We need a small XYZ piezo positioning cube for people who line up optical fibres with photonic chips on wafer probers, and for labs that scan samples under a microscope. Their coarse stages get close, and this has to do the last 100 µm. Plan on 600 a year, built for under €1,500 each with our own hours included. We're a small precision machine shop with little money for tooling, and only two people here do fine assembly.

Each axis should travel at least 100 µm in a room kept at 22 ±3 °C, resolve 1 nm, and have its first resonance above 600 Hz with nothing mounted, so that it settles fast. Users will lean on it: 15 N of push, 9 N of pull, and 0.3 N m when they tighten a holder must do no harm. It works over open wafers, so no grease and no wear dust. It has to survive -20 to 80 °C. The bay on the prober leaves 45 mm each way, cable apart, and the coarse stage would like no more than 150 g without the cable. It gets bolted to a flat plate from above, because nobody can reach underneath.

Users want three faces at right angles to mount on, each with two M2.5 threads on the diagonal of an 11 mm square. Our catalogue fibre holder must also fit straight onto the moving part. It has a 20 mm corner pocket and six M2 screws, two a side on a diagonal of an 11 mm square, and the nearest holes lie 4, 3 and 4 mm from the pocket's walls. The controller exists already: -20 to 120 V, up to 2 µF an axis, a socket for a male D-sub 25W3 plug, and it sits 1.2 m away.

**Design reasoning**

## What the numbers ask for

A common multilayer stack of 5 x 5 x 18 mm grows 20 µm over -20 to 120 V, so the motion must be multiplied at least five times. Multiplying costs stiffness with the square of the ratio, and 600 Hz needs stiffness. The ceramic bears no tension, so a 15 N push may never unload it. Wafers below rule out anything that slides.

## Getting 100 µm inside 45 mm

| Layout | At the brief's limits | Verdict |
|---|---|---|
| Stack pushes directly | a 40 mm stack gives 44 µm | too short |
| Screws and roller slides | rolling contacts, grease | wrong over wafers |
| Three lever stages, one on another | the lowest carries two more drives of about 26 g: 80 g on 0.55 N/µm gives about 420 Hz | too slow |
| Three levers fixed to the body, one shared platform | about 28 g on 0.55 N/µm gives about 700 Hz | chosen |

The platform takes one corner of the cube, which gives the user three square faces. The drives stand on the floor and two thick walls behind it. The stack-up is 22.5 mm of corner, 10 mm of drive and 7.5 mm of wall, which makes 40 mm.

One steel block with all the hinges cut into it would save screws. It would also need fine cuts from three directions, and one bad hinge would scrap it. Three identical drive frames suit the cost aim better, and each can be tested before it goes in.

## The lever and its preload

The stack pushes 2.35 mm from the pivot, and the platform hangs 15.6 mm from it. The ratio is 6.6, so 20 µm becomes 133 µm before elastic losses. I estimate 110 µm after them. A 7 x 7 mm stack would be stiffer, but its capacitance rises from 1.5 to 2.9 µF, beyond the controller.

The pivot is two leaves 0.3 mm thick and 5.1 mm wide, one on each side of the stack, with centres 12.9 mm apart so that the lever resists twisting. A seat with its own 0.3 mm neck stands between stack and lever and keeps bending out of the ceramic.

Two coil springs push the lever back with 24.5 N each (13.6 N/mm x 1.8 mm). On the stack that is 49 x 6.6 = 325 N, or 13 MPa. A 15 N push at the outer end of travel, with the flexures bent, still leaves about 190 N. A 9 N pull at the other end raises it to about 420 N, which puts 420 / 3.06 mm² = 137 MPa of tension in the leaves.

## Six rods carry and guide the platform

Each lever draws the platform through two parallel rods 13 mm apart. The other four rods lean aside, so no separate guide is needed. Tightening a holder at 0.3 N m loads one pair with 300 / 13 = 23 N a rod.

The necks are 0.6 mm thick. Four leaning rods then add about 0.04 N/µm. Necks of 1 mm would add about 0.3 N/µm and eat the stroke.

## Where the position is read

A strain gauge on the stack would be cheaper, but it sees neither the lever's losses nor crosstalk between axes. A capacitive pair faces the platform itself: a 6 x 7 mm electrode at 0.2 mm gives 1.9 pF. The gap between the plates lies under the cap, away from falling dirt.

## Stops and temperature

Pushed inward, the platform lands on the frame after 0.13 mm, with the plates still 0.07 mm apart. Pulled outward, two stop-screw heads catch the lever. They are backed off 0.3 turn, 0.105 mm, which is 0.15 mm at the rods.

Steel frames grow against the ceramic and shift the range by an estimated 1.4 µm/K. At 80 °C that is 81 µm, plus 55 µm of half stroke: 136 µm, short of the stop. Aluminium expands 12 ppm/K more, which adds 12 x 18 mm x 6.6 = 1.4 µm/K. The lever would then reach its stops when hot, and ±2 K would use up the 5 µm to spare at each end. So the frames are steel, although the three weigh about 68 g.

## Two ways to mount

The platform is a 20.5 x 19 x 20.5 mm block with the fibre holder's six M2 threads. A removable cap covers it and carries the M2.5 threads on the other diagonals. The cap clears the housing by 0.5 mm. One edge of the platform has a 2.1 mm chamfer, as large as the cap's inside radius: with 1.4 mm the cap would ride on that radius and stand about 0.09 mm off two faces.

## Pieces, materials and processes

| Piece | Material | Process and what it asks |
|---|---|---|
| Housing, lid, cap | aluminium 6061-T6 | milled, anodised; round inside corners, masked seats |
| Platform | aluminium 7075-T6 | milled; bores that miss each other |
| Lever frame (3) | stainless 17-4PH | milled, aged, ground, wire-cut; slots open to the outside |
| Stack seat (3) | stainless 17-4PH | sawn, aged, ground, wire-cut; one through profile |
| Flexure rod (6) | stainless 17-4PH | turned from ground bar, then aged; necks near the ends |
| Shim (3) | spring steel 301 | cut foil, lapped to the measured stack |
| Preload spring (6) | spring steel | coiled, ends ground |
| Preload screw (6) | stainless 303 | turned, slotted |
| Sensor probe (3) | alumina | pressed, moat cut before firing, lapped, gilded |
| Sensor target (3) | aluminium 5052-H32 | cut sheet, lapped, nickel-plated |
| Cable clamp | aluminium 6061-T6 | milled |
| Wiring and ID boards | FR4 | etched |

Stacks, standard screws, lock washer, earth lug, cable, plug and hood are bought. None of our milled or turned pieces needs its own forming tool.

## Order of assembly

1. Bond probes to the frames and targets to the platform. Open each pocket with the stop screws and bond in the stack on its seat, dry against its shim.
2. Feed in the cable, fix the earth lug and clamp, then screw down the drives and the wiring board.
3. Set the platform on 0.13 mm foils on the frames. Pass the rods in from outside and screw them to the levers.
4. Fit springs and preload screws.
5. With the stacks at mid-voltage, bond the rods into the platform. This sets each zero and leaves the necks unstrained, so the rods need no fitting.
6. Remove the foils, set the stops by the sensors, and fit lid and cap.

## Against the brief

| Target | Verdict |
|---|---|
| 100 µm at 22 ±3 °C | 110 µm estimated, but 110 - 2 x 3 K x 1.4 µm/K leaves 101.6 µm common to the whole range, too close to call; to be tested on a first drive, and the 2.35 mm arm must change if it falls short |
| 1 nm resolution | to be tested with the controller |
| Resonance above 600 Hz | about 700 Hz estimated; to be tested |
| 15 N push, 9 N pull | met for the stack at 22 °C by estimate: it stays between about 190 and 420 N; not shown for the leaves, where 58 N x 0.45 mm / 0.184 mm³ adds about 140 MPa of bending in the root radius: swing, notch and fatigue are still to be worked out; to be tested hot and cold |
| 0.3 N m | 23 N a rod; whole load path to be proof-tested |
| No grease or wear dust | no grease: met; nothing slides in use, but wear dust is to be tested |
| -20 to 80 °C | not shown: the hot stroke takes 136 of 148 µm by estimate; to be tested, with the stop screws backed off further if the shift proves larger |
| 45 mm bay | met: 40 mm, plus 0.15 mm at the outer stop |
| 150 g | **missed: about 180 g** |
| Bolted from above | met: two M3 x 40 screws, supplied by the user, reached through the lid |
| M2.5 faces, fibre holder | hole patterns met; the holder's 20 mm pocket ends at least 0.5 mm short of the housing at mid-travel; the cap seats fully over the platform's 2.1 mm edge chamfer, which leaves 0.2 mm of the top face beside a rod hole |
| 2 µF, 25W3 plug, 1.2 m | met: 1.5 µF, 1.5 m of cable |
| €1,500 | not costed; served by identical frames, bought stacks and rods bonded in place |
| 600 a year, two fine assemblers | not shown: that is 300 cubes each, so bonding and setting must be timed before release |

The weight is the price of the steel frames. Can the coarse stage carry 180 g? If not, frames and housing must lose 30 g, and stiffness and resonance have to be worked out again. The housing already has four wells 17 mm deep; the further 30 g isn't out of the model yet. The thermal shift is not compensated, so full travel holds only within about 3 K of 22 °C. The gap round the cap is open to dirt. A failed stack means softening the rods' epoxy, which is a job for us and not the user.

design.py (build123d, millimetres) builds the pieces and their assembly, and ends with product, the parts list, where each made piece names the folder of its shop programs. Its other words: bodies: what moves as one, the first standing still; joins: how the copies of a body hold; joints: a tree, each at 0 in the pose drawn; springs: their two ends; order: each copy with the way it comes from, and how far; show: about six seconds of the product at work; limbs: a latch, tab or flap that bends as part of its piece; carries: the load of its use; yearly: how many are made in a year; spec: the ratings, loads, sizes and flows of such a product; harnesses: wires and cables with their ends, holds and runs, cut to length.

FILE: design.py
"""XYZ piezo nanopositioning cube: three lever drives carry one corner platform on six necked rods.

In each drive a stack pushes a bell crank 2.35 mm from its pivot leaves. The crank's arm of 15.6 mm draws the platform
in by two rods, and two springs return it and keep the stack compressed. The other four rods lean aside.
Pushed too hard, the platform lands on the frame on both sides of the sensor; pulled too hard, two screws catch the crank.
"""
from math import cos, degrees, pi, radians, sin, tan

from build123d import *


# Threads: size, and clearance hole
SMALL, SMALL_CLEAR = 1.6, 1.8
MEDIUM, MEDIUM_CLEAR = 2, 2.2
USER_THREAD = 2.5
PRELOAD_THREAD = 4
THREAD_PITCH = {1.6: 0.35, 2: 0.4, 2.5: 0.45, 4: 0.7}
SOCKET_HEAD, SOCKET_KEY = {1.6: 3, 2: 3.8}, 1.5

# Housing and lid
SIZE = 40
HALF = SIZE / 2
HOUSING_H, EDGE = 37.5, 0.2
GAP = 0.5
BOLTS = [(16.2, -7.5), (5.5, 16.2)]
BOLT_D, BOLT_HEAD_D, BOLT_SEAT = 3.4, 6.2, 33  # for ISO 4762 M3 x 40, seat
LID_T, LID_R, LID_HOLE_D, LID_SCREW_HOLE = 0.8, 0.5, 6.4, 1.7
LID_SCREW_AT = 18.1
LID_SCREWS = [(x * LID_SCREW_AT, y * LID_SCREW_AT) for x, y in [(-1, 1), (1, 1), (1, -1)]]
SMALL_HEAD, SHORT_SCREW = 2.4, 4

# Platform and cap
CAP, CAP_EDGE = (22.5, 23.5, 22.5), 0.3
CAP_WALLS = (2, 3.5, 2)
PITCH, HOLDER_INSET = 11, (4, 3, 4)  # the catalogue fibre holder's M2 holes, from the walls of its 20 mm corner pocket
CAP_HEAD, CAP_SINK, CAP_SCREW_REACH = 3, 0.1, 2
USER_MOUTH = 3
TIP_ROOM = 1  # under each open thread, so that a screw may reach 3 deep
CAP_R = BLOCK_EDGE = 2.1  # a smaller chamfer would ride on the cap's inside radius
HOLLOW, HOLLOW_DEPTH, CAP_TAP_DEPTH = (-8.5, -3.1, -7.5, 6, 2.6), 16, 2.9
INNER, UNDER = CAP[0] - HALF, SIZE - CAP[2]
CORNER, INNER_CORNER = Vector(-HALF, -HALF, SIZE), Vector(INNER, INNER, UNDER)
BLOCK = [CAP[0] - wall for wall in CAP_WALLS]
PATTERN = [edge + way * (wall + inset + PITCH / 2)
           for edge, way, wall, inset in zip(CORNER, (1, 1, -1), CAP_WALLS, HOLDER_INSET)]
WINDOW = (CAP[0] + GAP - HALF, CAP[1] + GAP - HALF, UNDER - GAP)

# Drive at mid-travel, with x along the stack and z from its seat toward the platform
TRAVEL = 0.11  # from 0.02 at the stack: 6.6 to 1 by the arms, 5.6 to 1 after elastic losses; 0.55 N/um, 700 Hz
REACH, CENTRE_LINE = 10, 10
FRAME_X, FRAME_W, FRAME_H = (-19.6, 8.6), 18, 9.2
FRAME_SIDE = [(FRAME_X[0], 6.6), (-13, FRAME_W / 2), (7.2, FRAME_W / 2), (FRAME_X[1], 5)]
STACK_W, STACK_L, STACK_Z = 5, 18, 2.8
SEAT_L, SEAT_NECK, SEAT_NOTCH, SEAT_R = 3.8, 0.3, 1.4, 0.4
SHIM_W, SHIM_T = 5.4, 0.3  # lapped to suit the measured stack and pocket
SLOT, LEVER_Z, LEVER_TIP = 0.4, 5.7, -13.4
PIVOT_X, PIVOT_T, PIVOT_L, PIVOT_R = 4.4, 0.3, 1.4, 0.4
HEAD_CLEAR, HEEL, BROW = 0.3, (1.8, 0.7), 2
POCKET_W, POCKET_R = 7.8, 1.1
ROD_X, CHEEK_Y = -11.2, 6.5
FIX_AT, FIX_DEPTH = [(-16.5, 5.5), (-2.5, CHEEK_Y)], 3.7
JOINT_X, JOINT_D, JOINT_SPAN = 0.8, 1.6, 6.2  # the stack's solder joints, one on each side
PIVOT_Z = LEVER_Z - SLOT - PIVOT_T / 2
STACK_X = PIVOT_X - SEAT_L / 2 - STACK_L
POCKET = (STACK_X - SHIM_T, PIVOT_X + SEAT_L / 2, -POCKET_W / 2, POCKET_W / 2, POCKET_R)
RODS = [(ROD_X, y) for y in (-CHEEK_Y, CHEEK_Y)]
FIXINGS = [(x, s * y) for x, y in FIX_AT for s in (-1, 1)]
SWING = degrees(TRAVEL / (PIVOT_X - ROD_X))

# Overload stops, 0.13 inward and 0.15 outward from mid-travel. The rated travel holds at 22 +-3 C; frame and ceramic
# shift it by 1.4 um/K, to 0.12 inward at -20 C and 0.14 outward at 80 C, which is still short of the stops
PUSH_GAP, LAND_X = 0.13, (-16.2, LEVER_TIP - SLOT)
LAND_Z = REACH - PUSH_GAP
STOP_X, STOP_Z, STOP_HOLE, STOP_L = -6.7, 2.5, 2.2, 6
STOP_GAP = 0.3 * THREAD_PITCH[SMALL]  # 0.3 of a turn back from where the sensor shows that the head touches
STOPS = [(STOP_X, y) for y in (-CHEEK_Y, CHEEK_Y)]

# Rods, keyed in a groove of the lever and bonded in the platform's outer wall
ROD_D, ROD_FLATS, ROD_L, ROD_Z, ROD_TAP_DEPTH = 3, 2.6, 20.3, 8.5, 2.45
ROD_END, ROD_LEAD, NECK_D, NECK_L, NECK_R = 3.3, 0.25, 0.6, 3, 0.5
KEY_W, ROD_BORE, ROD_SEAT = 2.64, 3.8, 3.4
ROD_BORE_DEPTH = ROD_Z + ROD_L - ROD_END - REACH
LEVER_SCREW_L, LEVER_SCREW_HOLE, LEVER_SCREW_Z = 2.5, 1.7, 7.7

# Preload springs (2 x 25 N put 13 MPa on a stack), each between a cup in the lever and a spigot on its screw
SPRING_D, SPRING_WIRE, SPRING_COILS, SPRING_HOLE, SPRING_CUP = 3, 0.6, 7, 3.6, 3.1
SPRING_FREE, SPRING_L = 9.2, 7.4
SPRING_Z = LEVER_SCREW_Z - SMALL - SPRING_L
PRELOAD_HEAD, PRELOAD_SLOT, PRELOAD_RELIEF, SPIGOT = (5, 1.3), (1, 0.6), (3, 1.2), (1.7, 0.8)
PRELOAD_SEAT, PRELOAD_LEAD = (5.2, 1.5), 0.5
PRELOAD_L = UNDER - REACH - PRELOAD_SEAT[1] + SPRING_Z

# Two-plate capacitive sensors of 1.9 pF. Each plate is bonded in a step gauge, the probe from the frame's land and the
# target from the platform's face, so the plates are 0.07 apart when those two faces meet
SENSOR, SENSOR_X, SENSOR_GAP, GLUE_LINE = (8, 9, 0.5), -14.5, 0.2, 0.05
ELECTRODE, MOAT, VIA_D, VIA = (6, 7), (0.2, 0.1), 0.4, (-2.5, 0)
TAG, SENSOR_PLAY, LEAD_STEP_Z = (0.8, 4), 1, 7.5
PROBE_Z = LAND_Z + GLUE_LINE
TARGET_Z = PROBE_Z + SENSOR[2] + SENSOR_GAP
TARGET_DEPTH = TARGET_Z + SENSOR[2] + GLUE_LINE - REACH
SENSOR_EDGE = SENSOR_X - SENSOR[0] / 2
TARGET_ROOMS = [
    (-CAP[0], SENSOR_EDGE + SENSOR[0] + SENSOR_PLAY, -SENSOR[1] / 2 - SENSOR_PLAY, SENSOR[1] / 2 + SENSOR_PLAY, 1.6),
    (-CAP[0], SENSOR_EDGE + TAG[0] + SENSOR_PLAY, -CENTRE_LINE - 2, 0, 1.6)]

# Inside of the housing
WALL, CAVITY_R = 1.5, 3.2
BACK, FLOOR = INNER + REACH, UNDER - REACH
SUMP_X, SUMP_Z, SUMP_R = 2.4, 3.7, 4.2
NOOK, NOOK_D = (10.8, -16.4), 4.2  # clears the edge of the X drive
WELLS, WELL_D, WELL_DEPTH = [(-15.5, 16.2), (-8.5, 16.2), (-1.5, 16.2), (16.2, -15)], 5.5, 17  # lighten the thick walls
EARTH, LUG, WASHER = (8.5, 6.3), (7.5, 3.5, 0.3), (3.6, 0.3)
SHAFT_X, SHAFT_L = (8, 19), 11.6
RECESS_Y, RECESS_Z = 17.2, 31
FIX_HEAD_D, FIX_SINK = 4.2, 2.5
CABLE_D, CABLE_HOLE, CABLE_MOUTH, CABLE_Y, CABLE_Z = 3.5, 3.6, 4.6, 7.6, 11
CLAMP, CLAMP_X, CLAMP_PITCH, CLAMP_SINK = (11.2, 4, 3), 16, 7.2, 5.9
GROOVE_D, GROOVE_DEPTH = 4, 1.1  # squeezes the jacket by 0.6
SMALL_TAP_DEPTH = 4
CLAMP_SCREWS = [(CLAMP_X, CABLE_Y + s * CLAMP_PITCH / 2) for s in (-1, 1)]
CAVITY = (WALL - HALF, BACK, WALL - HALF, BACK, CAVITY_R)
SUMP = (SUMP_X, BACK, WALL - HALF, BACK, SUMP_R)
SHAFT = (*SHAFT_X, CABLE_Y - SHAFT_L / 2, CABLE_Y + SHAFT_L / 2, CAVITY_R)
RECESS = (BACK, SHAFT_X[1], CABLE_Y, RECESS_Y, CAVITY_R)

# Wiring board, about its screw. Pads of different nets lie 0.9 apart
BOARD, BOARD_T, BOARD_END = (6.1, 11), 0.8, 2
BOARD_AT = ((BACK + SHAFT_X[1]) / 2, 15)
PAD, PAD_COLUMN, PAD_ROWS = 1, 1.9, (-7.9, -6.4, -4.5, -3)

# Plug: D-sub 25W3, shell size C of IEC 60807, with x toward its socket
FLANGE, JACK_PITCH, JACK_D, JACK_HOLE = (0.8, 69.3, 12.5), 63.5, 2.8, 3.1
SHROUD, SHROUD_R, SHROUD_ANGLE = (55.42, 8.36), 2.6, 80  # inside, over the round corners
SHROUD_L, SHROUD_T, INSULATOR_L = 6.3, 0.4, 4
PIN_PITCH, PIN_ROWS, PIN_FIRST, PIN_D, CUP_L = 2.77, 2.84, -11, 1, 3
COAX_PINS, COAX_D, COAX_BORE = (-23.1, -16.2, 23.1), 3.6, 3
HOOD = [(1.5, 35.5), (-9, 35.5), (-9, 28), (-20, 28), (-36, 8), (-40, 8)]
HOOD_ROOM = [(-1.5, 28.5), (-7, 28.5), (-7, 26.5), (-19, 26.5), (-30, 12)]
HOOD_H, HOOD_WALL, HOOD_SCREW = 7.5, 1.5, (-33, 5.5)
COLLAR_X, COLLAR = -5, (4, 1.5)
ID_BOARD = (12, 12)
JACKS = [(s * JACK_PITCH / 2, 0) for s in (-1, 1)]
PLUG = Plane((66, -83, HOOD_H), x_dir=(-1, 0, 0), z_dir=(0, 0, 1))
CABLE_L, COIL_X, COIL_R, COIL_TURNS, COIL_RISE, TAIL_R = 1500, 112, 25.6, 8.25, 3.6, 22

# The seats of the X, Y and Z drives
CENTRE = INNER_CORNER + Vector(-1, -1, 1) * CENTRE_LINE
DRIVES = [
    Plane((BACK, CENTRE.Y, UNDER), x_dir=(0, 0, -1), z_dir=(-1, 0, 0)),
    Plane((INNER, BACK, CENTRE.Z), x_dir=(1, 0, 0), z_dir=(0, -1, 0)),
    Plane((CENTRE.X, INNER, FLOOR), x_dir=(0, 1, 0), z_dir=(0, 0, 1)),
]
REAR_FACES = [drive.offset(-FLOOR).reverse() for drive in DRIVES]
# The cap's faces, with screws on one diagonal of the pattern and open threads on the other
CAP_FACES = [
    Plane((-HALF, PATTERN[1], PATTERN[2]), x_dir=(0, -1, 0), z_dir=(-1, 0, 0)),
    Plane((PATTERN[0], -HALF, PATTERN[2]), x_dir=(1, 0, 0), z_dir=(0, -1, 0)),
    Plane((PATTERN[0], PATTERN[1], SIZE), x_dir=(1, 0, 0), z_dir=(0, 0, 1)),
]
CAP_SCREWS = [(s * PITCH / 2, s * PITCH / 2) for s in (-1, 1)]
USER_HOLES = [(s * PITCH / 2, -s * PITCH / 2) for s in (-1, 1)]

LOW = (Align.MIN, Align.MIN)
STANDING = (Align.CENTER, Align.CENTER, Align.MIN)
HANGING = (Align.CENTER, Align.CENTER, Align.MAX)


def on(planes, points, z=0):
    """The places of the same points on each of several planes."""
    return [plane.location * Pos(x, y, z) for plane in planes for x, y in points]


def span(x0, x1, y0, y1, radius=0):
    """A rectangle given by its sides."""
    with BuildSketch(mode=Mode.PRIVATE) as area:
        with Locations((x0, y0)):
            Rectangle(x1 - x0, y1 - y0, align=LOW)
        if radius:
            fillet(area.vertices(), radius)
    return area.sketch


def both_sides(side):
    """The corners of an outline that is symmetric about x."""
    return [*side, *[(x, -y) for x, y in reversed(side)]]


def make_housing():
    with BuildPart() as housing:
        Box(SIZE, SIZE, HOUSING_H, align=STANDING)
        with BuildSketch(Plane.XY.offset(WINDOW[2])):
            add(span(-HALF, WINDOW[0], -HALF, WINDOW[1]))
        extrude(amount=SIZE, mode=Mode.SUBTRACT)
        with Locations(on([Plane.XY], BOLTS, HOUSING_H)):
            CounterBoreHole(BOLT_D / 2, BOLT_HEAD_D / 2, HOUSING_H - BOLT_SEAT)
        chamfer(housing.edges().group_by(Axis.Z)[-1], EDGE)
        # Drive cavity, sump, wiring shaft and board recess
        for floor, room in [(FLOOR, CAVITY), (SUMP_Z, SUMP), (CABLE_Z, SHAFT), (RECESS_Z, RECESS)]:
            with BuildSketch(Plane.XY.offset(floor)):
                add(span(*room))
            extrude(amount=SIZE, mode=Mode.SUBTRACT)
        with Locations((*NOOK, HOUSING_H)):
            Hole(NOOK_D / 2, HOUSING_H - FLOOR)
        with Locations(WELLS):
            Hole(WELL_D / 2, WELL_DEPTH)
        # Screws of drives, springs, stops, clamp, earth lug and board, and the cable's bed
        with Locations(on(REAR_FACES, FIXINGS)):
            CounterBoreHole(MEDIUM_CLEAR / 2, FIX_HEAD_D / 2, FIX_SINK, FLOOR)
        with Locations(on(REAR_FACES, RODS)):
            CounterBoreHole(PRELOAD_THREAD / 2, PRELOAD_SEAT[0] / 2, PRELOAD_SEAT[1], FLOOR)
        with Locations(on(REAR_FACES, STOPS)):
            Hole(MEDIUM_CLEAR / 2, FLOOR)
        with Locations([Pos(x, y) * Rot(X=180) for x, y in CLAMP_SCREWS]):
            CounterBoreHole(MEDIUM_CLEAR / 2, FIX_HEAD_D / 2, CLAMP_SINK, CABLE_Z)
        with Locations(on([Plane.YZ], [(CABLE_Y, CABLE_Z)], HALF)):
            CounterSinkHole(CABLE_HOLE / 2, CABLE_MOUTH / 2, HALF - BACK, 90)
        with Locations((*EARTH, SUMP_Z), (*BOARD_AT, RECESS_Z), *on([Plane.XY], LID_SCREWS, HOUSING_H)):
            Hole(SMALL / 2, SMALL_TAP_DEPTH)
    return housing.part


def make_lid():
    with BuildPart() as lid:
        with BuildSketch() as outline:
            Rectangle(SIZE, SIZE)
            add(span(-HALF, WINDOW[0], -HALF, WINDOW[1]), mode=Mode.SUBTRACT)
            fillet(outline.vertices().sort_by_distance((0, 0, 0))[0], LID_R)
            with Locations(BOLTS):
                Circle(LID_HOLE_D / 2, mode=Mode.SUBTRACT)
        extrude(amount=LID_T)
        chamfer(lid.edges().group_by(Axis.Z)[-1], EDGE)
        with Locations(on([Plane.XY], LID_SCREWS, LID_T)):
            CounterSinkHole(LID_SCREW_HOLE / 2, SMALL_HEAD / 2, counter_sink_angle=90)
    return lid.part


def make_cap():
    """Three walls about their outer corner."""
    with BuildPart() as cap:
        Box(*CAP, align=(Align.MIN, Align.MIN, Align.MAX))
        edges = cap.edges()
        chamfer(set(edges.group_by(Axis.X)[0] + edges.group_by(Axis.Y)[0] + edges.group_by(Axis.Z)[-1]), CAP_EDGE)
        left, front, top = CAP_WALLS
        with BuildSketch(Plane.XZ.offset(-front)):
            add(span(left, SIZE, -SIZE, -top, CAP_R))
        extrude(amount=-SIZE, mode=Mode.SUBTRACT)
        for face, wall in zip(CAP_FACES, CAP_WALLS):
            with Locations(-CORNER):
                with Locations(on([face], CAP_SCREWS)):
                    CounterSinkHole(MEDIUM_CLEAR / 2, CAP_HEAD / 2 + CAP_SINK, wall, 90)
                with Locations(on([face], USER_HOLES)):
                    CounterSinkHole(USER_THREAD / 2, USER_MOUTH / 2, wall, 90)
    return cap.part


def make_platform():
    """A block about its inner corner. Each side that faces a drive has a hollow, a target's recess and two rod bores."""
    with BuildPart() as platform:
        Box(*BLOCK, align=(Align.MAX, Align.MAX, Align.MIN))
        chamfer(platform.edges().filter_by(Axis.Y).sort_by_distance((0, 0, 0))[-1], BLOCK_EDGE)
        for drive, face, wall in zip(DRIVES, CAP_FACES, CAP_WALLS):
            side = Pos(-INNER_CORNER) * drive.offset(REACH).location
            for rooms, depth in [([HOLLOW], HOLLOW_DEPTH), (TARGET_ROOMS, TARGET_DEPTH)]:
                with BuildSketch(side):
                    add([span(*room) for room in rooms])
                extrude(amount=depth, mode=Mode.SUBTRACT)
            with Locations(side), Locations(RODS):
                Hole(ROD_BORE / 2, ROD_BORE_DEPTH)
                Hole(ROD_SEAT / 2)
            with Locations(-INNER_CORNER):
                with Locations(on([face], CAP_SCREWS, -wall)):
                    Hole(MEDIUM / 2, CAP_TAP_DEPTH)
                    Hole((MEDIUM - THREAD_PITCH[MEDIUM]) / 2, CAP_TAP_DEPTH + 1.5 * THREAD_PITCH[MEDIUM])
                with Locations(on([face], USER_HOLES, -wall)):
                    Hole(USER_MOUTH / 2, TIP_ROOM)
    return platform.part


def frame_cuts():
    """The wire's cuts: step for the probe's lead, key groove, tip, long slot, both sides of the pivot, head."""
    left, right = PIVOT_X - PIVOT_L / 2, PIVOT_X + PIVOT_L / 2
    under, over = -1, REACH + 1
    return [
        (FRAME_X[0] - 1, LAND_X[0], LEAD_STEP_Z, over, PIVOT_R),
        (ROD_X - KEY_W / 2, ROD_X + KEY_W / 2, ROD_Z, over, 0),
        (LAND_X[1], LEVER_TIP, LEVER_Z - SLOT, over, 0),
        (LAND_X[1], PIVOT_X, LEVER_Z - SLOT, LEVER_Z, 0),
        (left, right, LEVER_Z - SLOT, LEVER_Z + 0.5, PIVOT_R),
        (left, right, under, PIVOT_Z - PIVOT_T / 2, PIVOT_R),
        (PIVOT_X, FRAME_X[1] + 1, under, HEAD_CLEAR, 0),
    ]


def make_lever_frame():
    """Body, pivot leaves and bell crank in one piece. The two leaves lie far apart and guide the crank."""
    start, end = FRAME_X
    with BuildPart() as frame:
        with BuildSketch(Plane.XZ):
            Polygon((start, HEEL[1]), (start + HEEL[0], 0), (end, 0), (end, FRAME_H - BROW), (end - BROW, FRAME_H),
                    (start, FRAME_H), align=None)
            add(span(*LAND_X, FRAME_H, LAND_Z))
            for cut in frame_cuts():
                add(span(*cut), mode=Mode.SUBTRACT)
        extrude(amount=FRAME_W, both=True)
        with BuildSketch():
            Polygon(*both_sides(FRAME_SIDE), align=None)
        extrude(amount=REACH, mode=Mode.INTERSECT)
        with BuildSketch():
            add(span(*POCKET))
        extrude(amount=LEVER_Z, mode=Mode.SUBTRACT)
        with Locations(RODS):
            Hole(SPRING_HOLE / 2, LEVER_Z - SLOT / 2)
            Hole(SPRING_CUP / 2, LEVER_SCREW_Z)
            Hole(LEVER_SCREW_HOLE / 2)
        with Locations(FIXINGS):
            Hole(MEDIUM / 2, FIX_DEPTH)
        with Locations(STOPS):
            Hole(SPRING_HOLE / 2, STOP_Z)
            Hole(STOP_HOLE / 2, LEVER_Z - SLOT / 2)
            Hole(SMALL / 2)
    return frame.part


def make_stack_seat():
    """Two pads and a neck. The pad toward +x lies on the pocket's floor and so sets the crank's short arm."""
    with BuildPart() as seat:
        with BuildSketch(Plane.XZ):
            add(span(-SEAT_L / 2, 0, -STACK_W / 2, STACK_W / 2))
            add(span(0, SEAT_L / 2, -STACK_W / 2, LEVER_Z - STACK_Z))
            with GridLocations(0, STACK_W + SEAT_NECK, 1, 2):
                RectangleRounded(SEAT_NOTCH, STACK_W, SEAT_R, mode=Mode.SUBTRACT)
        extrude(amount=STACK_W / 2, both=True)
    return seat.part


def make_shim():
    with BuildPart() as shim:
        Box(SHIM_W, SHIM_W, SHIM_T, align=STANDING)
    return shim.part


def make_piezo_stack():
    with BuildPart() as stack:
        Box(STACK_L, STACK_W, STACK_W, align=(Align.MIN, Align.CENTER, Align.CENTER))
        with Locations((JOINT_X - STACK_X, 0)):
            Cylinder(JOINT_D / 2, JOINT_SPAN, rotation=(90, 0, 0))
    return stack.part


def make_flexure_rod():
    """Stiff along its length, and free to lean at its two necks. The outer thread takes the fitter's handle."""
    with BuildPart() as rod:
        with BuildSketch(Plane.XZ):
            Rectangle(ROD_D / 2, ROD_L, align=LOW)
            for z in (ROD_END, ROD_L - ROD_END - NECK_L):
                add(span(NECK_D / 2, ROD_D, z, z + NECK_L, NECK_R), mode=Mode.SUBTRACT)
        revolve(axis=Axis.Z)
        rims = rod.edges().filter_by(GeomType.CIRCLE).sort_by(Axis.Z)
        chamfer([rims[0], rims[-1]], ROD_LEAD)
        Box(ROD_FLATS, 2 * ROD_D, ROD_L, align=STANDING, mode=Mode.INTERSECT)
        with Locations((0, 0, 0), (0, 0, ROD_L)):
            Hole(SMALL / 2, ROD_TAP_DEPTH)
    return rod.part


def make_preload_screw():
    """Its head seats in the housing and so fixes the spring's length."""
    with BuildPart() as screw:
        Cylinder(PRELOAD_THREAD / 2, PRELOAD_L, align=HANGING)
        chamfer(screw.edges().sort_by(Axis.Z)[0], PRELOAD_LEAD)
        with BuildSketch():
            Circle(PRELOAD_THREAD)
            Circle(PRELOAD_RELIEF[0] / 2, mode=Mode.SUBTRACT)
        extrude(amount=-PRELOAD_RELIEF[1], mode=Mode.SUBTRACT)
        Cylinder(PRELOAD_HEAD[0] / 2, PRELOAD_HEAD[1], align=STANDING)
        with Locations((0, 0, -PRELOAD_L)):
            Cylinder(SPIGOT[0] / 2, SPIGOT[1], align=HANGING)
        with Locations((0, 0, PRELOAD_HEAD[1])):
            Box(2 * PRELOAD_HEAD[0], *PRELOAD_SLOT, align=HANGING, mode=Mode.SUBTRACT)
    return screw.part


def make_preload_spring():
    with BuildPart() as spring:
        Cylinder(SPRING_D / 2, SPRING_L, align=STANDING)
        Hole(SPRING_D / 2 - SPRING_WIRE)
    return spring.part


def make_sensor_probe():
    """Gilded alumina. A moat parts the electrode from the guard ring, and a via leads the electrode to the back."""
    with BuildPart() as probe:
        Box(*SENSOR, align=STANDING)
        with BuildSketch(Plane.XY.offset(SENSOR[2])):
            Rectangle(ELECTRODE[0] + 2 * MOAT[0], ELECTRODE[1] + 2 * MOAT[0])
            Rectangle(*ELECTRODE, mode=Mode.SUBTRACT)
        extrude(amount=-MOAT[1], mode=Mode.SUBTRACT)
        with Locations(VIA):
            Hole(VIA_D / 2)
    return probe.part


def make_sensor_target():
    """Aluminium like the platform, from which glass beads in its epoxy insulate it. The thin tag takes the lead."""
    with BuildPart() as target:
        with BuildSketch():
            Rectangle(*SENSOR[:2])
            with Locations((-SENSOR[0] / 2, -SENSOR[1] / 2 - TAG[1])):
                Rectangle(*TAG, align=LOW)
        extrude(amount=SENSOR[2])
    return target.part


def make_wiring_board():
    with BuildPart() as board:
        with BuildSketch() as outline:
            add(span(-BOARD[0] / 2, BOARD[0] / 2, BOARD_END - BOARD[1], BOARD_END))
            fillet(outline.vertices().group_by(Axis.Y)[-1], 3)
        extrude(amount=BOARD_T)
        Hole(SMALL_CLEAR / 2)
    return board.part


def make_cable_clamp():
    with BuildPart() as clamp:
        with BuildSketch():
            SlotOverall(*CLAMP[:2])
        extrude(amount=CLAMP[2])
        with GridLocations(CLAMP_PITCH, 0, 2, 1):
            Hole(MEDIUM / 2)
        with Locations(on([Plane.XZ], [(0, GROOVE_DEPTH - GROOVE_D / 2)])):
            Hole(GROOVE_D / 2)
    return clamp.part


def make_earth_lug():
    with BuildPart() as lug:
        with BuildSketch():
            with Locations(((LUG[0] - LUG[1]) / 2, 0)):
                SlotOverall(*LUG[:2])
        extrude(amount=LUG[2])
        Hole(SMALL_CLEAR / 2)
    return lug.part


def make_lock_washer():
    with BuildPart() as washer:
        Cylinder(WASHER[0] / 2, WASHER[1], align=STANDING)
        Hole(SMALL_CLEAR / 2)
    return washer.part


def make_id_board():
    with BuildPart() as board:
        Box(*ID_BOARD, BOARD_T, align=STANDING)
    return board.part


def make_plug():
    with BuildPart() as plug:
        Box(*FLANGE)
        lost_to_corners = 2 * SHROUD_R * (1 / tan(radians(SHROUD_ANGLE / 2)) - 1)
        with BuildSketch(mode=Mode.PRIVATE) as mouth:
            Trapezoid(SHROUD[0] + lost_to_corners, SHROUD[1], SHROUD_ANGLE, rotation=180)
            fillet(mouth.vertices(), SHROUD_R)
        with BuildSketch(Plane.YZ.offset(-INSULATOR_L)):
            add(mouth.sketch)
            offset(amount=SHROUD_T)
        extrude(amount=INSULATOR_L + SHROUD_L)
        with BuildSketch(Plane.YZ):
            add(mouth.sketch)
        extrude(amount=SHROUD_L, mode=Mode.SUBTRACT)
        with BuildSketch(Plane.YZ.offset(-INSULATOR_L - CUP_L)):
            with Locations([(PIN_FIRST + n * PIN_PITCH / 2, (-1) ** n * PIN_ROWS / 2) for n in range(22)]):
                Circle(PIN_D / 2)
            with Locations([(y, 0) for y in COAX_PINS]):
                Circle(COAX_D / 2)
                Circle(COAX_BORE / 2, mode=Mode.SUBTRACT)
                Circle(PIN_D / 2)
        extrude(amount=CUP_L + INSULATOR_L + SHROUD_L - 1)
        with Locations(on([Plane.YZ], JACKS)):
            Hole(JACK_HOLE / 2)
    return plug.part


def make_hood_half():
    """Two of these close on the plug's flange, the jack screws and the cable."""
    with BuildPart() as hood:
        for side, depth, mode in [(HOOD, HOOD_H, Mode.ADD), (HOOD_ROOM, HOOD_H - HOOD_WALL, Mode.SUBTRACT)]:
            with BuildSketch() as outline:
                Polygon(*both_sides(side), align=None)
                fillet(outline.vertices(), 0.8)
            extrude(amount=-depth, mode=mode)
        Box(*FLANGE, mode=Mode.SUBTRACT)
        Box(INSULATOR_L, *[side + 2 * SHROUD_T for side in SHROUD], mode=Mode.SUBTRACT)
        # The flange's ends lie bare for the socket's screw locks
        with Locations([(FLANGE[0] / 2, y) for y, _ in JACKS]):
            Box(HOOD_WALL, JACK_PITCH - SHROUD[0], 2 * HOOD_H, align=(Align.MIN, Align.CENTER, Align.CENTER), mode=Mode.SUBTRACT)
        with Locations(on([Plane.YZ], JACKS, COLLAR_X)):
            Hole(JACK_HOLE / 2)
            Hole(COLLAR[0] / 2 + 0.1, COLLAR[1] / 2 + 0.1)
        with Locations(Plane.YZ):
            Hole(CABLE_D / 2 - 0.1)
        with Locations(HOOD_SCREW):
            Hole(MEDIUM / 2)
        with Locations(Pos(HOOD_SCREW[0], -HOOD_SCREW[1], -HOOD_H) * Rot(X=180)):
            CounterBoreHole(MEDIUM_CLEAR / 2, FIX_HEAD_D / 2, FIX_SINK)
    return hood.part


def make_jack_screw():
    """Captive thumb screw, 4-40 UNC."""
    with BuildPart() as screw:
        with Locations((0, 0, HOOD[1][0])):
            Cylinder(JACK_D / 2, 14, align=STANDING)
            Cylinder(3, 14, align=HANGING)
        with Locations((0, 0, COLLAR_X)):
            Cylinder(COLLAR[0] / 2, COLLAR[1])
    return screw.part


def make_cross_screw(d, head, length):
    """Countersunk precision screw with a small head and a cross recess."""
    with BuildPart() as screw:
        Cylinder(d / 2, length, align=HANGING)
        Cone(d / 2, head / 2, (head - d) / 2, align=HANGING)
        for plane in (Plane.XZ, Plane.YZ):
            with BuildSketch(plane):
                Polygon((-d / 2, 0), (0, -0.6 * d), (d / 2, 0), align=None)
            extrude(amount=d / 8, both=True, mode=Mode.SUBTRACT)
    return screw.part


def make_socket_screw(d, length):
    """ISO 4762."""
    with BuildPart() as screw:
        Cylinder(d / 2, length, align=HANGING)
        Cylinder(SOCKET_HEAD[d] / 2, d, align=STANDING)
        with BuildSketch(Plane.XY.offset(d)):
            RegularPolygon(SOCKET_KEY / 2, 6, major_radius=False)
        extrude(amount=-d / 2, mode=Mode.SUBTRACT)
    return screw.part


if __name__ == "__main__":
    frame, stack, seat, shim = make_lever_frame(), make_piezo_stack(), make_stack_seat(), make_shim()
    rod, spring, probe, target = make_flexure_rod(), make_preload_spring(), make_sensor_probe(), make_sensor_target()
    hood, jack_screw, preload_screw = make_hood_half(), make_jack_screw(), make_preload_screw()
    cap_screw, long_cap_screw = (make_cross_screw(MEDIUM, CAP_HEAD, wall + CAP_SCREW_REACH) for wall in CAP_WALLS[:2])
    small_cross = make_cross_screw(SMALL, SMALL_HEAD, SHORT_SCREW)
    medium_socket, small_socket = make_socket_screw(MEDIUM, 8), make_socket_screw(SMALL, SHORT_SCREW)
    lever_screw, stop_screw = make_socket_screw(SMALL, LEVER_SCREW_L), make_socket_screw(SMALL, STOP_L)
    over = Rot(X=180)
    halves = [PLUG.location, PLUG.location * over]
    under_cups = Pos(-INSULATOR_L - ID_BOARD[0] / 2, PIN_FIRST + 2 * PIN_PITCH, -(PIN_ROWS + PIN_D) / 2 - BOARD_T)
    assembly = Compound(children=[
        Location() * make_housing(),  # Housing-1
        Pos(0, 0, HOUSING_H) * make_lid(),  # Lid-1
        Pos(CORNER) * make_cap(),  # Cap-1
        Pos(INNER_CORNER) * make_platform(),  # Platform-1
        *[drive.location * frame for drive in DRIVES],  # Lever frame
        *[place * stack for place in on(DRIVES, [(STACK_X, 0)], STACK_Z)],  # Piezo stack
        *[place * seat for place in on(DRIVES, [(PIVOT_X, 0)], STACK_Z)],  # Stack seat
        *[place * Rot(Y=90) * shim for place in on(DRIVES, [(POCKET[0], 0)], STACK_Z)],  # Shim
        *[place * rod for place in on(DRIVES, RODS, ROD_Z)],  # Flexure rod
        *[place * over * lever_screw for place in on(DRIVES, RODS, LEVER_SCREW_Z)],  # Lever screw
        *[place * spring for place in on(DRIVES, RODS, SPRING_Z)],  # Preload spring
        *[place * preload_screw for place in on(REAR_FACES, RODS, -PRELOAD_SEAT[1])],  # Preload screw
        *[place * over * stop_screw for place in on(DRIVES, STOPS, STOP_Z - STOP_GAP)],  # Stop screw
        *[place * medium_socket for place in on(REAR_FACES, FIXINGS, -FIX_SINK)],  # Frame screw
        *[place * probe for place in on(DRIVES, [(SENSOR_X, 0)], PROBE_Z)],  # Sensor probe
        *[place * target for place in on(DRIVES, [(SENSOR_X, 0)], TARGET_Z)],  # Sensor target
        Pos(*BOARD_AT, RECESS_Z) * make_wiring_board(),  # Wiring board-1
        Pos(*BOARD_AT, RECESS_Z + BOARD_T) * small_socket,  # Board screw-1
        Pos(CLAMP_X, CABLE_Y, CABLE_Z) * Rot(Z=90) * make_cable_clamp(),  # Cable clamp-1
        *[Pos(x, y, CLAMP_SINK) * over * medium_socket for x, y in CLAMP_SCREWS],  # Clamp screw
        Pos(*EARTH, SUMP_Z) * Rot(Z=90) * make_earth_lug(),  # Earth lug-1
        Pos(*EARTH, SUMP_Z + LUG[2]) * make_lock_washer(),  # Lock washer-1
        Pos(*EARTH, SUMP_Z + LUG[2] + WASHER[1]) * small_socket,  # Earth screw-1
        *[place * Rot(Z=30) * cap_screw for place in on(CAP_FACES[::2], CAP_SCREWS, -CAP_SINK)],  # Cap screw
        *[place * Rot(Z=30) * long_cap_screw for place in on([CAP_FACES[1]], CAP_SCREWS, -CAP_SINK)],  # Long cap screw
        *[Pos(x, y, HOUSING_H + LID_T) * small_cross for x, y in LID_SCREWS],  # Lid screw
        PLUG.location * make_plug(),  # Plug-1
        PLUG.location * under_cups * make_id_board(),  # ID board-1
        *[half * hood for half in halves],  # Hood half
        *[half * Pos(*HOOD_SCREW, HOOD_H - FIX_SINK) * medium_socket for half in halves],  # Hood screw
        *[PLUG.location * place * jack_screw for place in on([Plane.YZ], JACKS)],  # Jack screw
    ])

AXES = "xyz"
PUSH, PULL = 15, 9
CARRIED = ["x springs", "y springs", "platform"]
UP, DOWN, RIGHT, LEFT = [0, 0, 1], [0, 0, -1], [1, 0, 0], [-1, 0, 0]
# Plug contacts of X, Y and Z. Pins 1 to 4 carry the ID board. The probes go to the centres of the coaxial contacts A1 to A3
# and their guards to the sleeves. These are counted on as 23 to 28 of the 37-way shell, and the shell as 29
PINS = {"PROBE": (23, 24, 25), "GUARD": (26, 27, 28), "TARGET": (5, 6, 7), "SCREEN": (16, 17, 18),
        "PIEZO": (9, 10, 11), "RETURN": (20, 21, 22)}
SHELL = 29
COLOURS = {"PROBE": "white", "GUARD": "brown", "TARGET": "yellow", "SCREEN": "grey", "PIEZO": "red", "RETURN": "black"}
DRIVE_NETS = [(f"{net}_{axis}", COLOURS[net]) for axis in "XYZ" for net in ("PIEZO", "RETURN")]
LEAD_Y, LEAD_Z, JACKET_END = 2.9, 2.4, 9
# Free lengths of each axis's leads, where the fitter leads them through the free corner, and their dabs in the shaft
SENSOR_WAYS = [[22, [4.5, 6, 13.5], [6.5, 3, 16.5], [9.5, 2.3, 20]], [19, [4.5, 8.5, 13], [2.5, 9.8, 17.3]],
               [18, [4, 5.5, 10.6], [2.3, 1, 10]]]
STACK_WAYS = [[18, [11.5, 5, 14.5], [13.5, 3.5, 18]], [24, [9, 9.8, 15], [13.5, 7.5, 15.5], [15.7, 3.2, 19]],
              [31, [4, 9.5, 10.5], [7, 11.3, 13], [13, 10.5, 15.5], [18, 6, 19]]]
STACK_DABS = [[13.6, 2.45, 26], [15.7, 2.45, 26], [18.35, 4.8, 26]]


def at(i, x, y, z):
    """A point of drive i."""
    return list(DRIVES[i].from_local_coords((x, y, z)))


def each(piece, count=1, i=0):
    """The copies of a piece in drive i."""
    return [f"{piece}-{i * count + n + 1}" for n in range(count)]


def put(copies, way, travel=35):
    return {"put": copies, "from": list(way), "travel": travel}


def made(folder, material, finish):
    return {"folder": folder, "material": material, "finish": finish}


def stainless(name, **more):
    return {"bought": name, "material": "stainless steel 304", "finish": "stainless steel", **more}


def cross_screw(d, head, length):
    thread = {"male": True, "d": d, "pitch": THREAD_PITCH[d], "from": [0, 0, (d - head) / 2], "to": [0, 0, -length]}
    return stainless(f"countersunk precision screw M{d}x{length:g}, small head, cross recess", threads=[thread])


def build_drive(i):
    """The stop screws draw the lever down to open the pocket, and hold it 0.05 down while the epoxy cures.

    The stack lies dry on its shim, so that it is never pulled.
    """
    along, out, axis = DRIVES[i].x_dir, DRIVES[i].z_dir, AXES[i]
    return [
        {"group": f"stack {axis}", "steps": [{"put": each("Piezo stack", 1, i)}, put(each("Stack seat", 1, i), along)]},
        {"group": f"drive {axis}", "steps": [
            {"put": each("Lever frame", 1, i)}, put(each("Sensor probe", 1, i), out), put(each("Stop screw", 2, i), -out),
            put(each("Shim", 1, i), -out), put([f"@stack {axis}"], -out)]},
    ]


def fix_drive(i):
    return [put([f"@drive {AXES[i]}"], UP), put(each("Frame screw", 4, i), -DRIVES[i].z_dir)]


def fit_rods(i):
    """Three spring clamps hold the platform on foils, as thick as the push gap, on the lands of the fixed frames.

    The rods go in through its outer faces and are screwed to the levers while their outer ends are free. These are
    bonded last, with the springs in and the stacks at mid-voltage: that sets each zero and leaves the necks unstrained.
    """
    out = DRIVES[i].z_dir
    return [put(each("Flexure rod", 2, i), out),
            *[put(each(piece, 2, i), -out) for piece in ("Lever screw", "Preload spring", "Preload screw")]]


def board_end(n):
    """Wires rise past the board's edge and are soldered from above, once it is screwed down."""
    return {"board": "Wiring board-1", "ref": f"J{n}", "out": UP, "after": "Board screw-1"}


def stack_leads(i):
    """The return lead crosses under the seat's neck, and both leave the frame by the slot under the pivot."""
    axis = AXES[i].upper()
    joints = {pole: {"on": f"Piezo stack-{i + 1}", "by": "lead", "out": list(DRIVES[i].x_dir),
                     "at": at(i, JOINT_X + JOINT_D / 2, side * LEAD_Y, LEAD_Z)}
              for pole, side in [("plus", -1), ("minus", 1)]}
    return {
        "name": f"Stack {axis}", "after": f"@stack {AXES[i]}",
        "ends": {**joints, "board": board_end(i + 2)},
        "holds": {"mouth": {"at": at(i, PIVOT_X, -FRAME_W / 2 - 0.8, LEAD_Z), "along": list(-DRIVES[i].y_dir)},
                  "dab": {"by": "glue", "on": "Housing-1", "at": STACK_DABS[i], "along": UP, "after": f"@drive {AXES[i]}"}},
        "runs": [["plus", 9, at(i, PIVOT_X, -CHEEK_Y, LEAD_Z), "mouth"],
                 ["minus", 14, *[at(i, PIVOT_X, y, LEAD_Z - 0.8) for y in (1, -LEAD_Y)], "mouth"],
                 {"via": ["mouth", *STACK_WAYS[i], "dab", 17, [*STACK_DABS[i][:2], 34], "board"], "cover": "twisted"}],
        "wires": [[f"PIEZO_{axis}", "plus.1", "board.1", "AWG36 PTFE red", 0.05],
                  [f"RETURN_{axis}", "minus.1", "board.2", "AWG36 PTFE black", 0.05]]}


def sensor_branch(cable, i):
    """Two of the cable's coaxial cores run on unbroken to the plates.

    The target's tag is reached while the cap is off, and its screen is connected at the plug only.
    """
    axis, drive = AXES[i], DRIVES[i]
    probe, target, dab = f"probe_{axis}", f"target_{axis}", f"dab_{axis}"
    cable["ends"][probe] = {"on": f"Sensor probe-{i + 1}", "by": "solder", "after": f"@drive {axis}", "pitch": 0.6,
                            "at": at(i, SENSOR_X + VIA[0], VIA[1], PROBE_Z - 0.3), "out": list(-drive.y_dir)}
    cable["ends"][target] = {"on": f"Sensor target-{i + 1}", "by": "solder", "after": "@platform", "out": list(-drive.z_dir),
                             "at": at(i, SENSOR_EDGE + TAG[0] / 2, (TAG[0] - SENSOR[1]) / 2 - TAG[1], TARGET_Z)}
    cable["holds"][dab] = {"by": "glue", "on": f"Lever frame-{i + 1}", "after": f"@drive {axis}",
                           "at": at(i, -8, -FRAME_W / 2 - 0.65, 2.5), "along": list(drive.x_dir)}
    cable["runs"] += [["jacket", *SENSOR_WAYS[i], dab, 20, at(i, -15.5, -9.3, 5), at(i, -17, -7, 8.6), probe],
                      [dab, 15, target]]
    for end, nets in [(probe, ("PROBE", "GUARD")), (target, ("TARGET",))]:
        cores = [[f"{net}_{axis.upper()}", str(PINS[net][i]), str(n), COLOURS[net]] for n, net in enumerate(nets, 1)]
        cable["cables"].append({"kind": "micro coax", "d": 0.5, "from": "jacket", "to": end, "cores": cores})


def main_cable():
    droop = [[42, CABLE_Y, CABLE_Z], [60, CABLE_Y, 8.8], [84, CABLE_Y, 4.8]]
    turns = [n / 24 for n in range(int(24 * COIL_TURNS) + 1)]
    coil = [[COIL_X + COIL_R * sin(2 * pi * t), CABLE_Y - COIL_R * (1 - cos(2 * pi * t)), CABLE_D / 2 + COIL_RISE * t]
            for t in turns]
    x, y, top = coil[-1]
    bend = [(x - TAIL_R * (1 - cos(n * pi / 12)), PLUG.origin.Y + TAIL_R * (1 - sin(n * pi / 12))) for n in range(7)]
    way = [(x, y - 6 * n) for n in range(1, 7)] + bend
    tail = [[*place, HOOD_H + (top - HOOD_H) * (1 + cos(n * pi / len(way))) / 2] for n, place in enumerate(way, 1)]
    cores = {f"{net}_{axis}": (str(pin), COLOURS[net]) for net, pins in PINS.items() for axis, pin in zip("XYZ", pins)}
    cores["PE"] = (str(SHELL), "green-yellow 0.5 mm2")  # the braid: 0.05 ohm from the plug's shell to the housing
    cable = {
        "name": "Cable", "after": "Earth screw-1",
        "ends": {"plug": {"on": "Plug-1", "drawn": "Hood half-1", "by": "D-sub 37", "row": list(PLUG.y_dir),
                          "at": list(PLUG.from_local_coords((HOOD[-1][0], 0, 0))), "out": RIGHT},
                 "jacket": {"by": "strip", "at": [CLAMP_X - JACKET_END, CABLE_Y, CABLE_Z], "along": LEFT},
                 "earth": {"on": "Earth lug-1", "by": "solder", "out": LEFT,
                           "at": [EARTH[0], EARTH[1] + LUG[0] - LUG[1], SUMP_Z + 1]},
                 "board": board_end(1)},
        "holds": {"clamp": {"by": "Cable clamp-1", "at": [CLAMP_X, CABLE_Y, CABLE_Z], "along": RIGHT,
                            "after": "Clamp screw-1"}},
        "runs": [["jacket", 43.5, [4.2, CABLE_Y, 13.5], [11, 6.5, 16.6], [15.7, 4.8, 22], [15.7, 4.8, 32],
                  [15.7, 7, 35], "board"],
                 ["jacket", 11.5, [4, 9, 8], "earth"],
                 {"via": ["jacket", JACKET_END, "clamp"], "dressed": True},
                 {"via": ["clamp", CABLE_L, *droop, *coil, *tail, "plug"], "dressed": True}],
        "cables": [{"kind": "screened hybrid cable, six micro coax and three twisted pairs", "d": CABLE_D,
                    "from": "plug", "to": "jacket",
                    "cores": [[net, pin, pin, colour, 0.05] for net, (pin, colour) in cores.items()]}],
        "wires": [["PE", f"jacket.{SHELL}", "earth.1", "0.5 mm2 PTFE green-yellow"],
                  *[[net, f"jacket.{cores[net][0]}", f"board.{n}", f"AWG32 PTFE {colour}", 0.05]
                    for n, (net, colour) in enumerate(DRIVE_NETS, 1)]]}
    for i in range(3):
        sensor_branch(cable, i)
    return cable


product = {
    "name": "XYZ piezo nanopositioning cube",
    "yearly": 600,
    "pieces": {
        "Housing": made("housing", "aluminium 6061-T6", "#1c212b anodised"),
        "Lid": made("lid", "aluminium 6061-T6", "#1c212b anodised"),
        "Cap": made("cap", "aluminium 6061-T6", "#e2e7e5 anodised"),
        "Platform": made("platform", "aluminium 7075-T6", "aluminium"),
        "Lever frame": made("lever_frame", "stainless steel 17-4PH", "stainless steel"),
        "Stack seat": made("stack_seat", "stainless steel 17-4PH", "stainless steel"),
        "Shim": made("shim", "stainless spring steel 301", "stainless steel"),
        "Flexure rod": made("flexure_rod", "stainless steel 17-4PH", "stainless steel"),
        "Preload spring": made("preload_spring", "spring steel", "steel"),
        "Preload screw": made("preload_screw", "stainless steel 303", "stainless steel"),
        "Sensor probe": made("sensor_probe", "ceramic Al2O3", "gold"),
        "Sensor target": made("sensor_target", "aluminium 5052-H32", "nickel"),
        "Wiring board": made("wiring_board", "FR4", "green plastic"),
        "ID board": made("id_board", "FR4", "green plastic"),
        "Cable clamp": made("cable_clamp", "aluminium 6061-T6", "aluminium"),
        "Piezo stack": {"bought": "multilayer piezo stack actuator 5 x 5 x 18 with leads, -20 to 120 V, 1.5 uF, 20 um, 900 N",
                        "material": "ceramic PZT", "finish": "#c8a46a plastic", "grams": 3.5},
        "Lever screw": stainless("ISO4762 M1.6x2.5"),
        "Board screw": stainless("ISO4762 M1.6x4"),
        "Earth screw": stainless("ISO4762 M1.6x4"),
        "Lock washer": stainless("serrated lock washer DIN 6798 A 1.7"),
        "Earth lug": {"bought": "solder lug for M1.6, tinned", "material": "brass C260", "finish": "tin"},
        "Frame screw": stainless("ISO4762 M2x8"),
        "Clamp screw": stainless("ISO4762 M2x8"),
        "Hood screw": stainless("ISO4762 M2x8"),
        "Stop screw": stainless("ISO4762 M1.6x6"),
        "Cap screw": cross_screw(MEDIUM, CAP_HEAD, CAP_WALLS[0] + CAP_SCREW_REACH),
        "Long cap screw": cross_screw(MEDIUM, CAP_HEAD, CAP_WALLS[1] + CAP_SCREW_REACH),
        "Lid screw": cross_screw(SMALL, SMALL_HEAD, SHORT_SCREW),
        "Plug": {"bought": "D-sub 25W3 male plug, solder cups and three coaxial contacts",
                 "material": "steel DC01", "finish": "zinc steel", "grams": 22},
        "Hood half": {"bought": "D-sub hood shell, size C, die-cast", "material": "zinc", "finish": "zinc", "grams": 35,
                      "threads": [{"male": False, "d": MEDIUM, "pitch": THREAD_PITCH[MEDIUM],
                                   "from": [*HOOD_SCREW, 0], "to": [*HOOD_SCREW, -HOOD_H]}]},
        "Jack screw": stainless("D-sub thumb screw 4-40 UNC"),
    },
    "bodies": {"frame": ["Housing-1"], **{CARRIED[i]: each("Preload spring", 2, i) for i in (0, 1)},
               "platform": ["Platform-1", "Cap-1", *each("Cap screw", 4), *each("Long cap screw", 2),
                            *each("Sensor target", 3), *each("Flexure rod", 6), *each("Lever screw", 6)]},
    # All screws but those of cap, earth lug and plug also take thread locker, which is not listed
    "joins": [*[[f"{a}-{n}", f"{b}-{n}", "glue"] for n in (1, 2, 3) for a, b in [
                  ("Stack seat", "Lever frame"), ("Stack seat", "Piezo stack"),
                  ("Shim", "Lever frame"), ("Sensor probe", "Lever frame")]],
              *[[copy, "Platform-1", "glue"] for copy in each("Sensor target", 3)],
              # Silver-filled epoxy, which also earths platform and cap
              *[[copy, "Platform-1", "glue"] for copy in each("Flexure rod", 6)],
              ["ID board-1", "Plug-1", "solder"]],
    "joints": [{"name": axis, "type": "slide", "on": ["frame", *CARRIED][i], "moves": CARRIED[i], "at": list(CENTRE),
                "axis": list(DRIVES[i].z_dir), "range": [-TRAVEL / 2, TRAVEL / 2]} for i, axis in enumerate(AXES)],
    "limbs": [{"name": f"lever {axis}", "of": f"Lever frame-{i + 1}",
               "box": [[LEVER_TIP - SLOT / 2, -FRAME_W, LEVER_Z - SLOT / 2], [REACH, FRAME_W, REACH]],
               "at": at(i, PIVOT_X, 0, PIVOT_Z), "axis": list(DRIVES[i].y_dir), "range": [-SWING / 2, SWING / 2]}
              for i, axis in enumerate(AXES)],
    "springs": [{"copy": copy, "from": ["frame", at(i, *place, SPRING_Z)],
                 "to": ["platform", at(i, *place, SPRING_Z + SPRING_L)]}
                for i in range(3) for copy, place in zip(each("Preload spring", 2, i), RODS)],
    "harnesses": [main_cable(), *map(stack_leads, range(3))],
    "order": [
        {"put": ["Housing-1"]},
        *[step for i in range(3) for step in build_drive(i)],
        {"group": "platform", "steps": [
            {"put": ["Platform-1"]}, *[put(each("Sensor target", 1, i), -DRIVES[i].z_dir) for i in range(3)]]},
        # The cable is soldered to the plug before the hood closes, but is listed where it enters the housing
        {"group": "plug", "steps": [
            {"put": ["Plug-1"]}, put(["ID board-1"], DOWN), put(each("Jack screw", 2), RIGHT),
            put(["Hood half-1"], DOWN), put(["Hood half-2"], UP), put(["Hood screw-1"], UP), put(["Hood screw-2"], DOWN)]},
        put(["@plug"], UP),
        put(["Earth lug-1"], UP), put(["Lock washer-1"], UP), put(["Earth screw-1"], UP),
        put(["Cable clamp-1"], UP), put(each("Clamp screw", 2), DOWN),
        *[step for i in (2, 0, 1) for step in fix_drive(i)],
        put(["Wiring board-1"], UP), put(["Board screw-1"], UP),
        put(["@platform"], (CENTRE - INNER_CORNER).normalized(), 45),
        *[step for i in range(3) for step in fit_rods(i)],
        put(["Lid-1"], UP), put(each("Lid screw", 3), UP), put(["Cap-1"], UP),
        put(each("Cap screw", 2), LEFT), put(each("Cap screw", 2, 1), UP), put(each("Long cap screw", 2), CAP_FACES[1].z_dir),
    ],
    "show": [{"move": {axis: end * TRAVEL / 2, f"lever {axis}": end * SWING / 2}, "seconds": 0.7}
             for axis in AXES for end in (1, -1, 0)],
    "carries": [{"on": ["Cap-1"], "newtons": PUSH}],
    "spec": {
        "size": [None, None, SIZE], "grams": 280,
        # Direct voltage from a separate controller, which limits the current; the watts are the heat of three scanning stacks.
        "volts": 120, "watts": 0.1, "range_c": [-20, 80],
        "mates": [["Cap-1", f"M{USER_THREAD}", list(face.origin), list(face.z_dir)] for face in CAP_FACES]
                 + [["Platform-1", f"M{MEDIUM}"], ["Housing-1", "flat base, two bolts", [0, 0, 0], DOWN]],
        "loads": [{"on": "Cap-1", "newtons": newtons, "way": list(face.z_dir * side), "at": list(face.origin)}
                  for face in CAP_FACES for side, newtons in [(-1, PUSH), (1, PULL)]],
    },
}
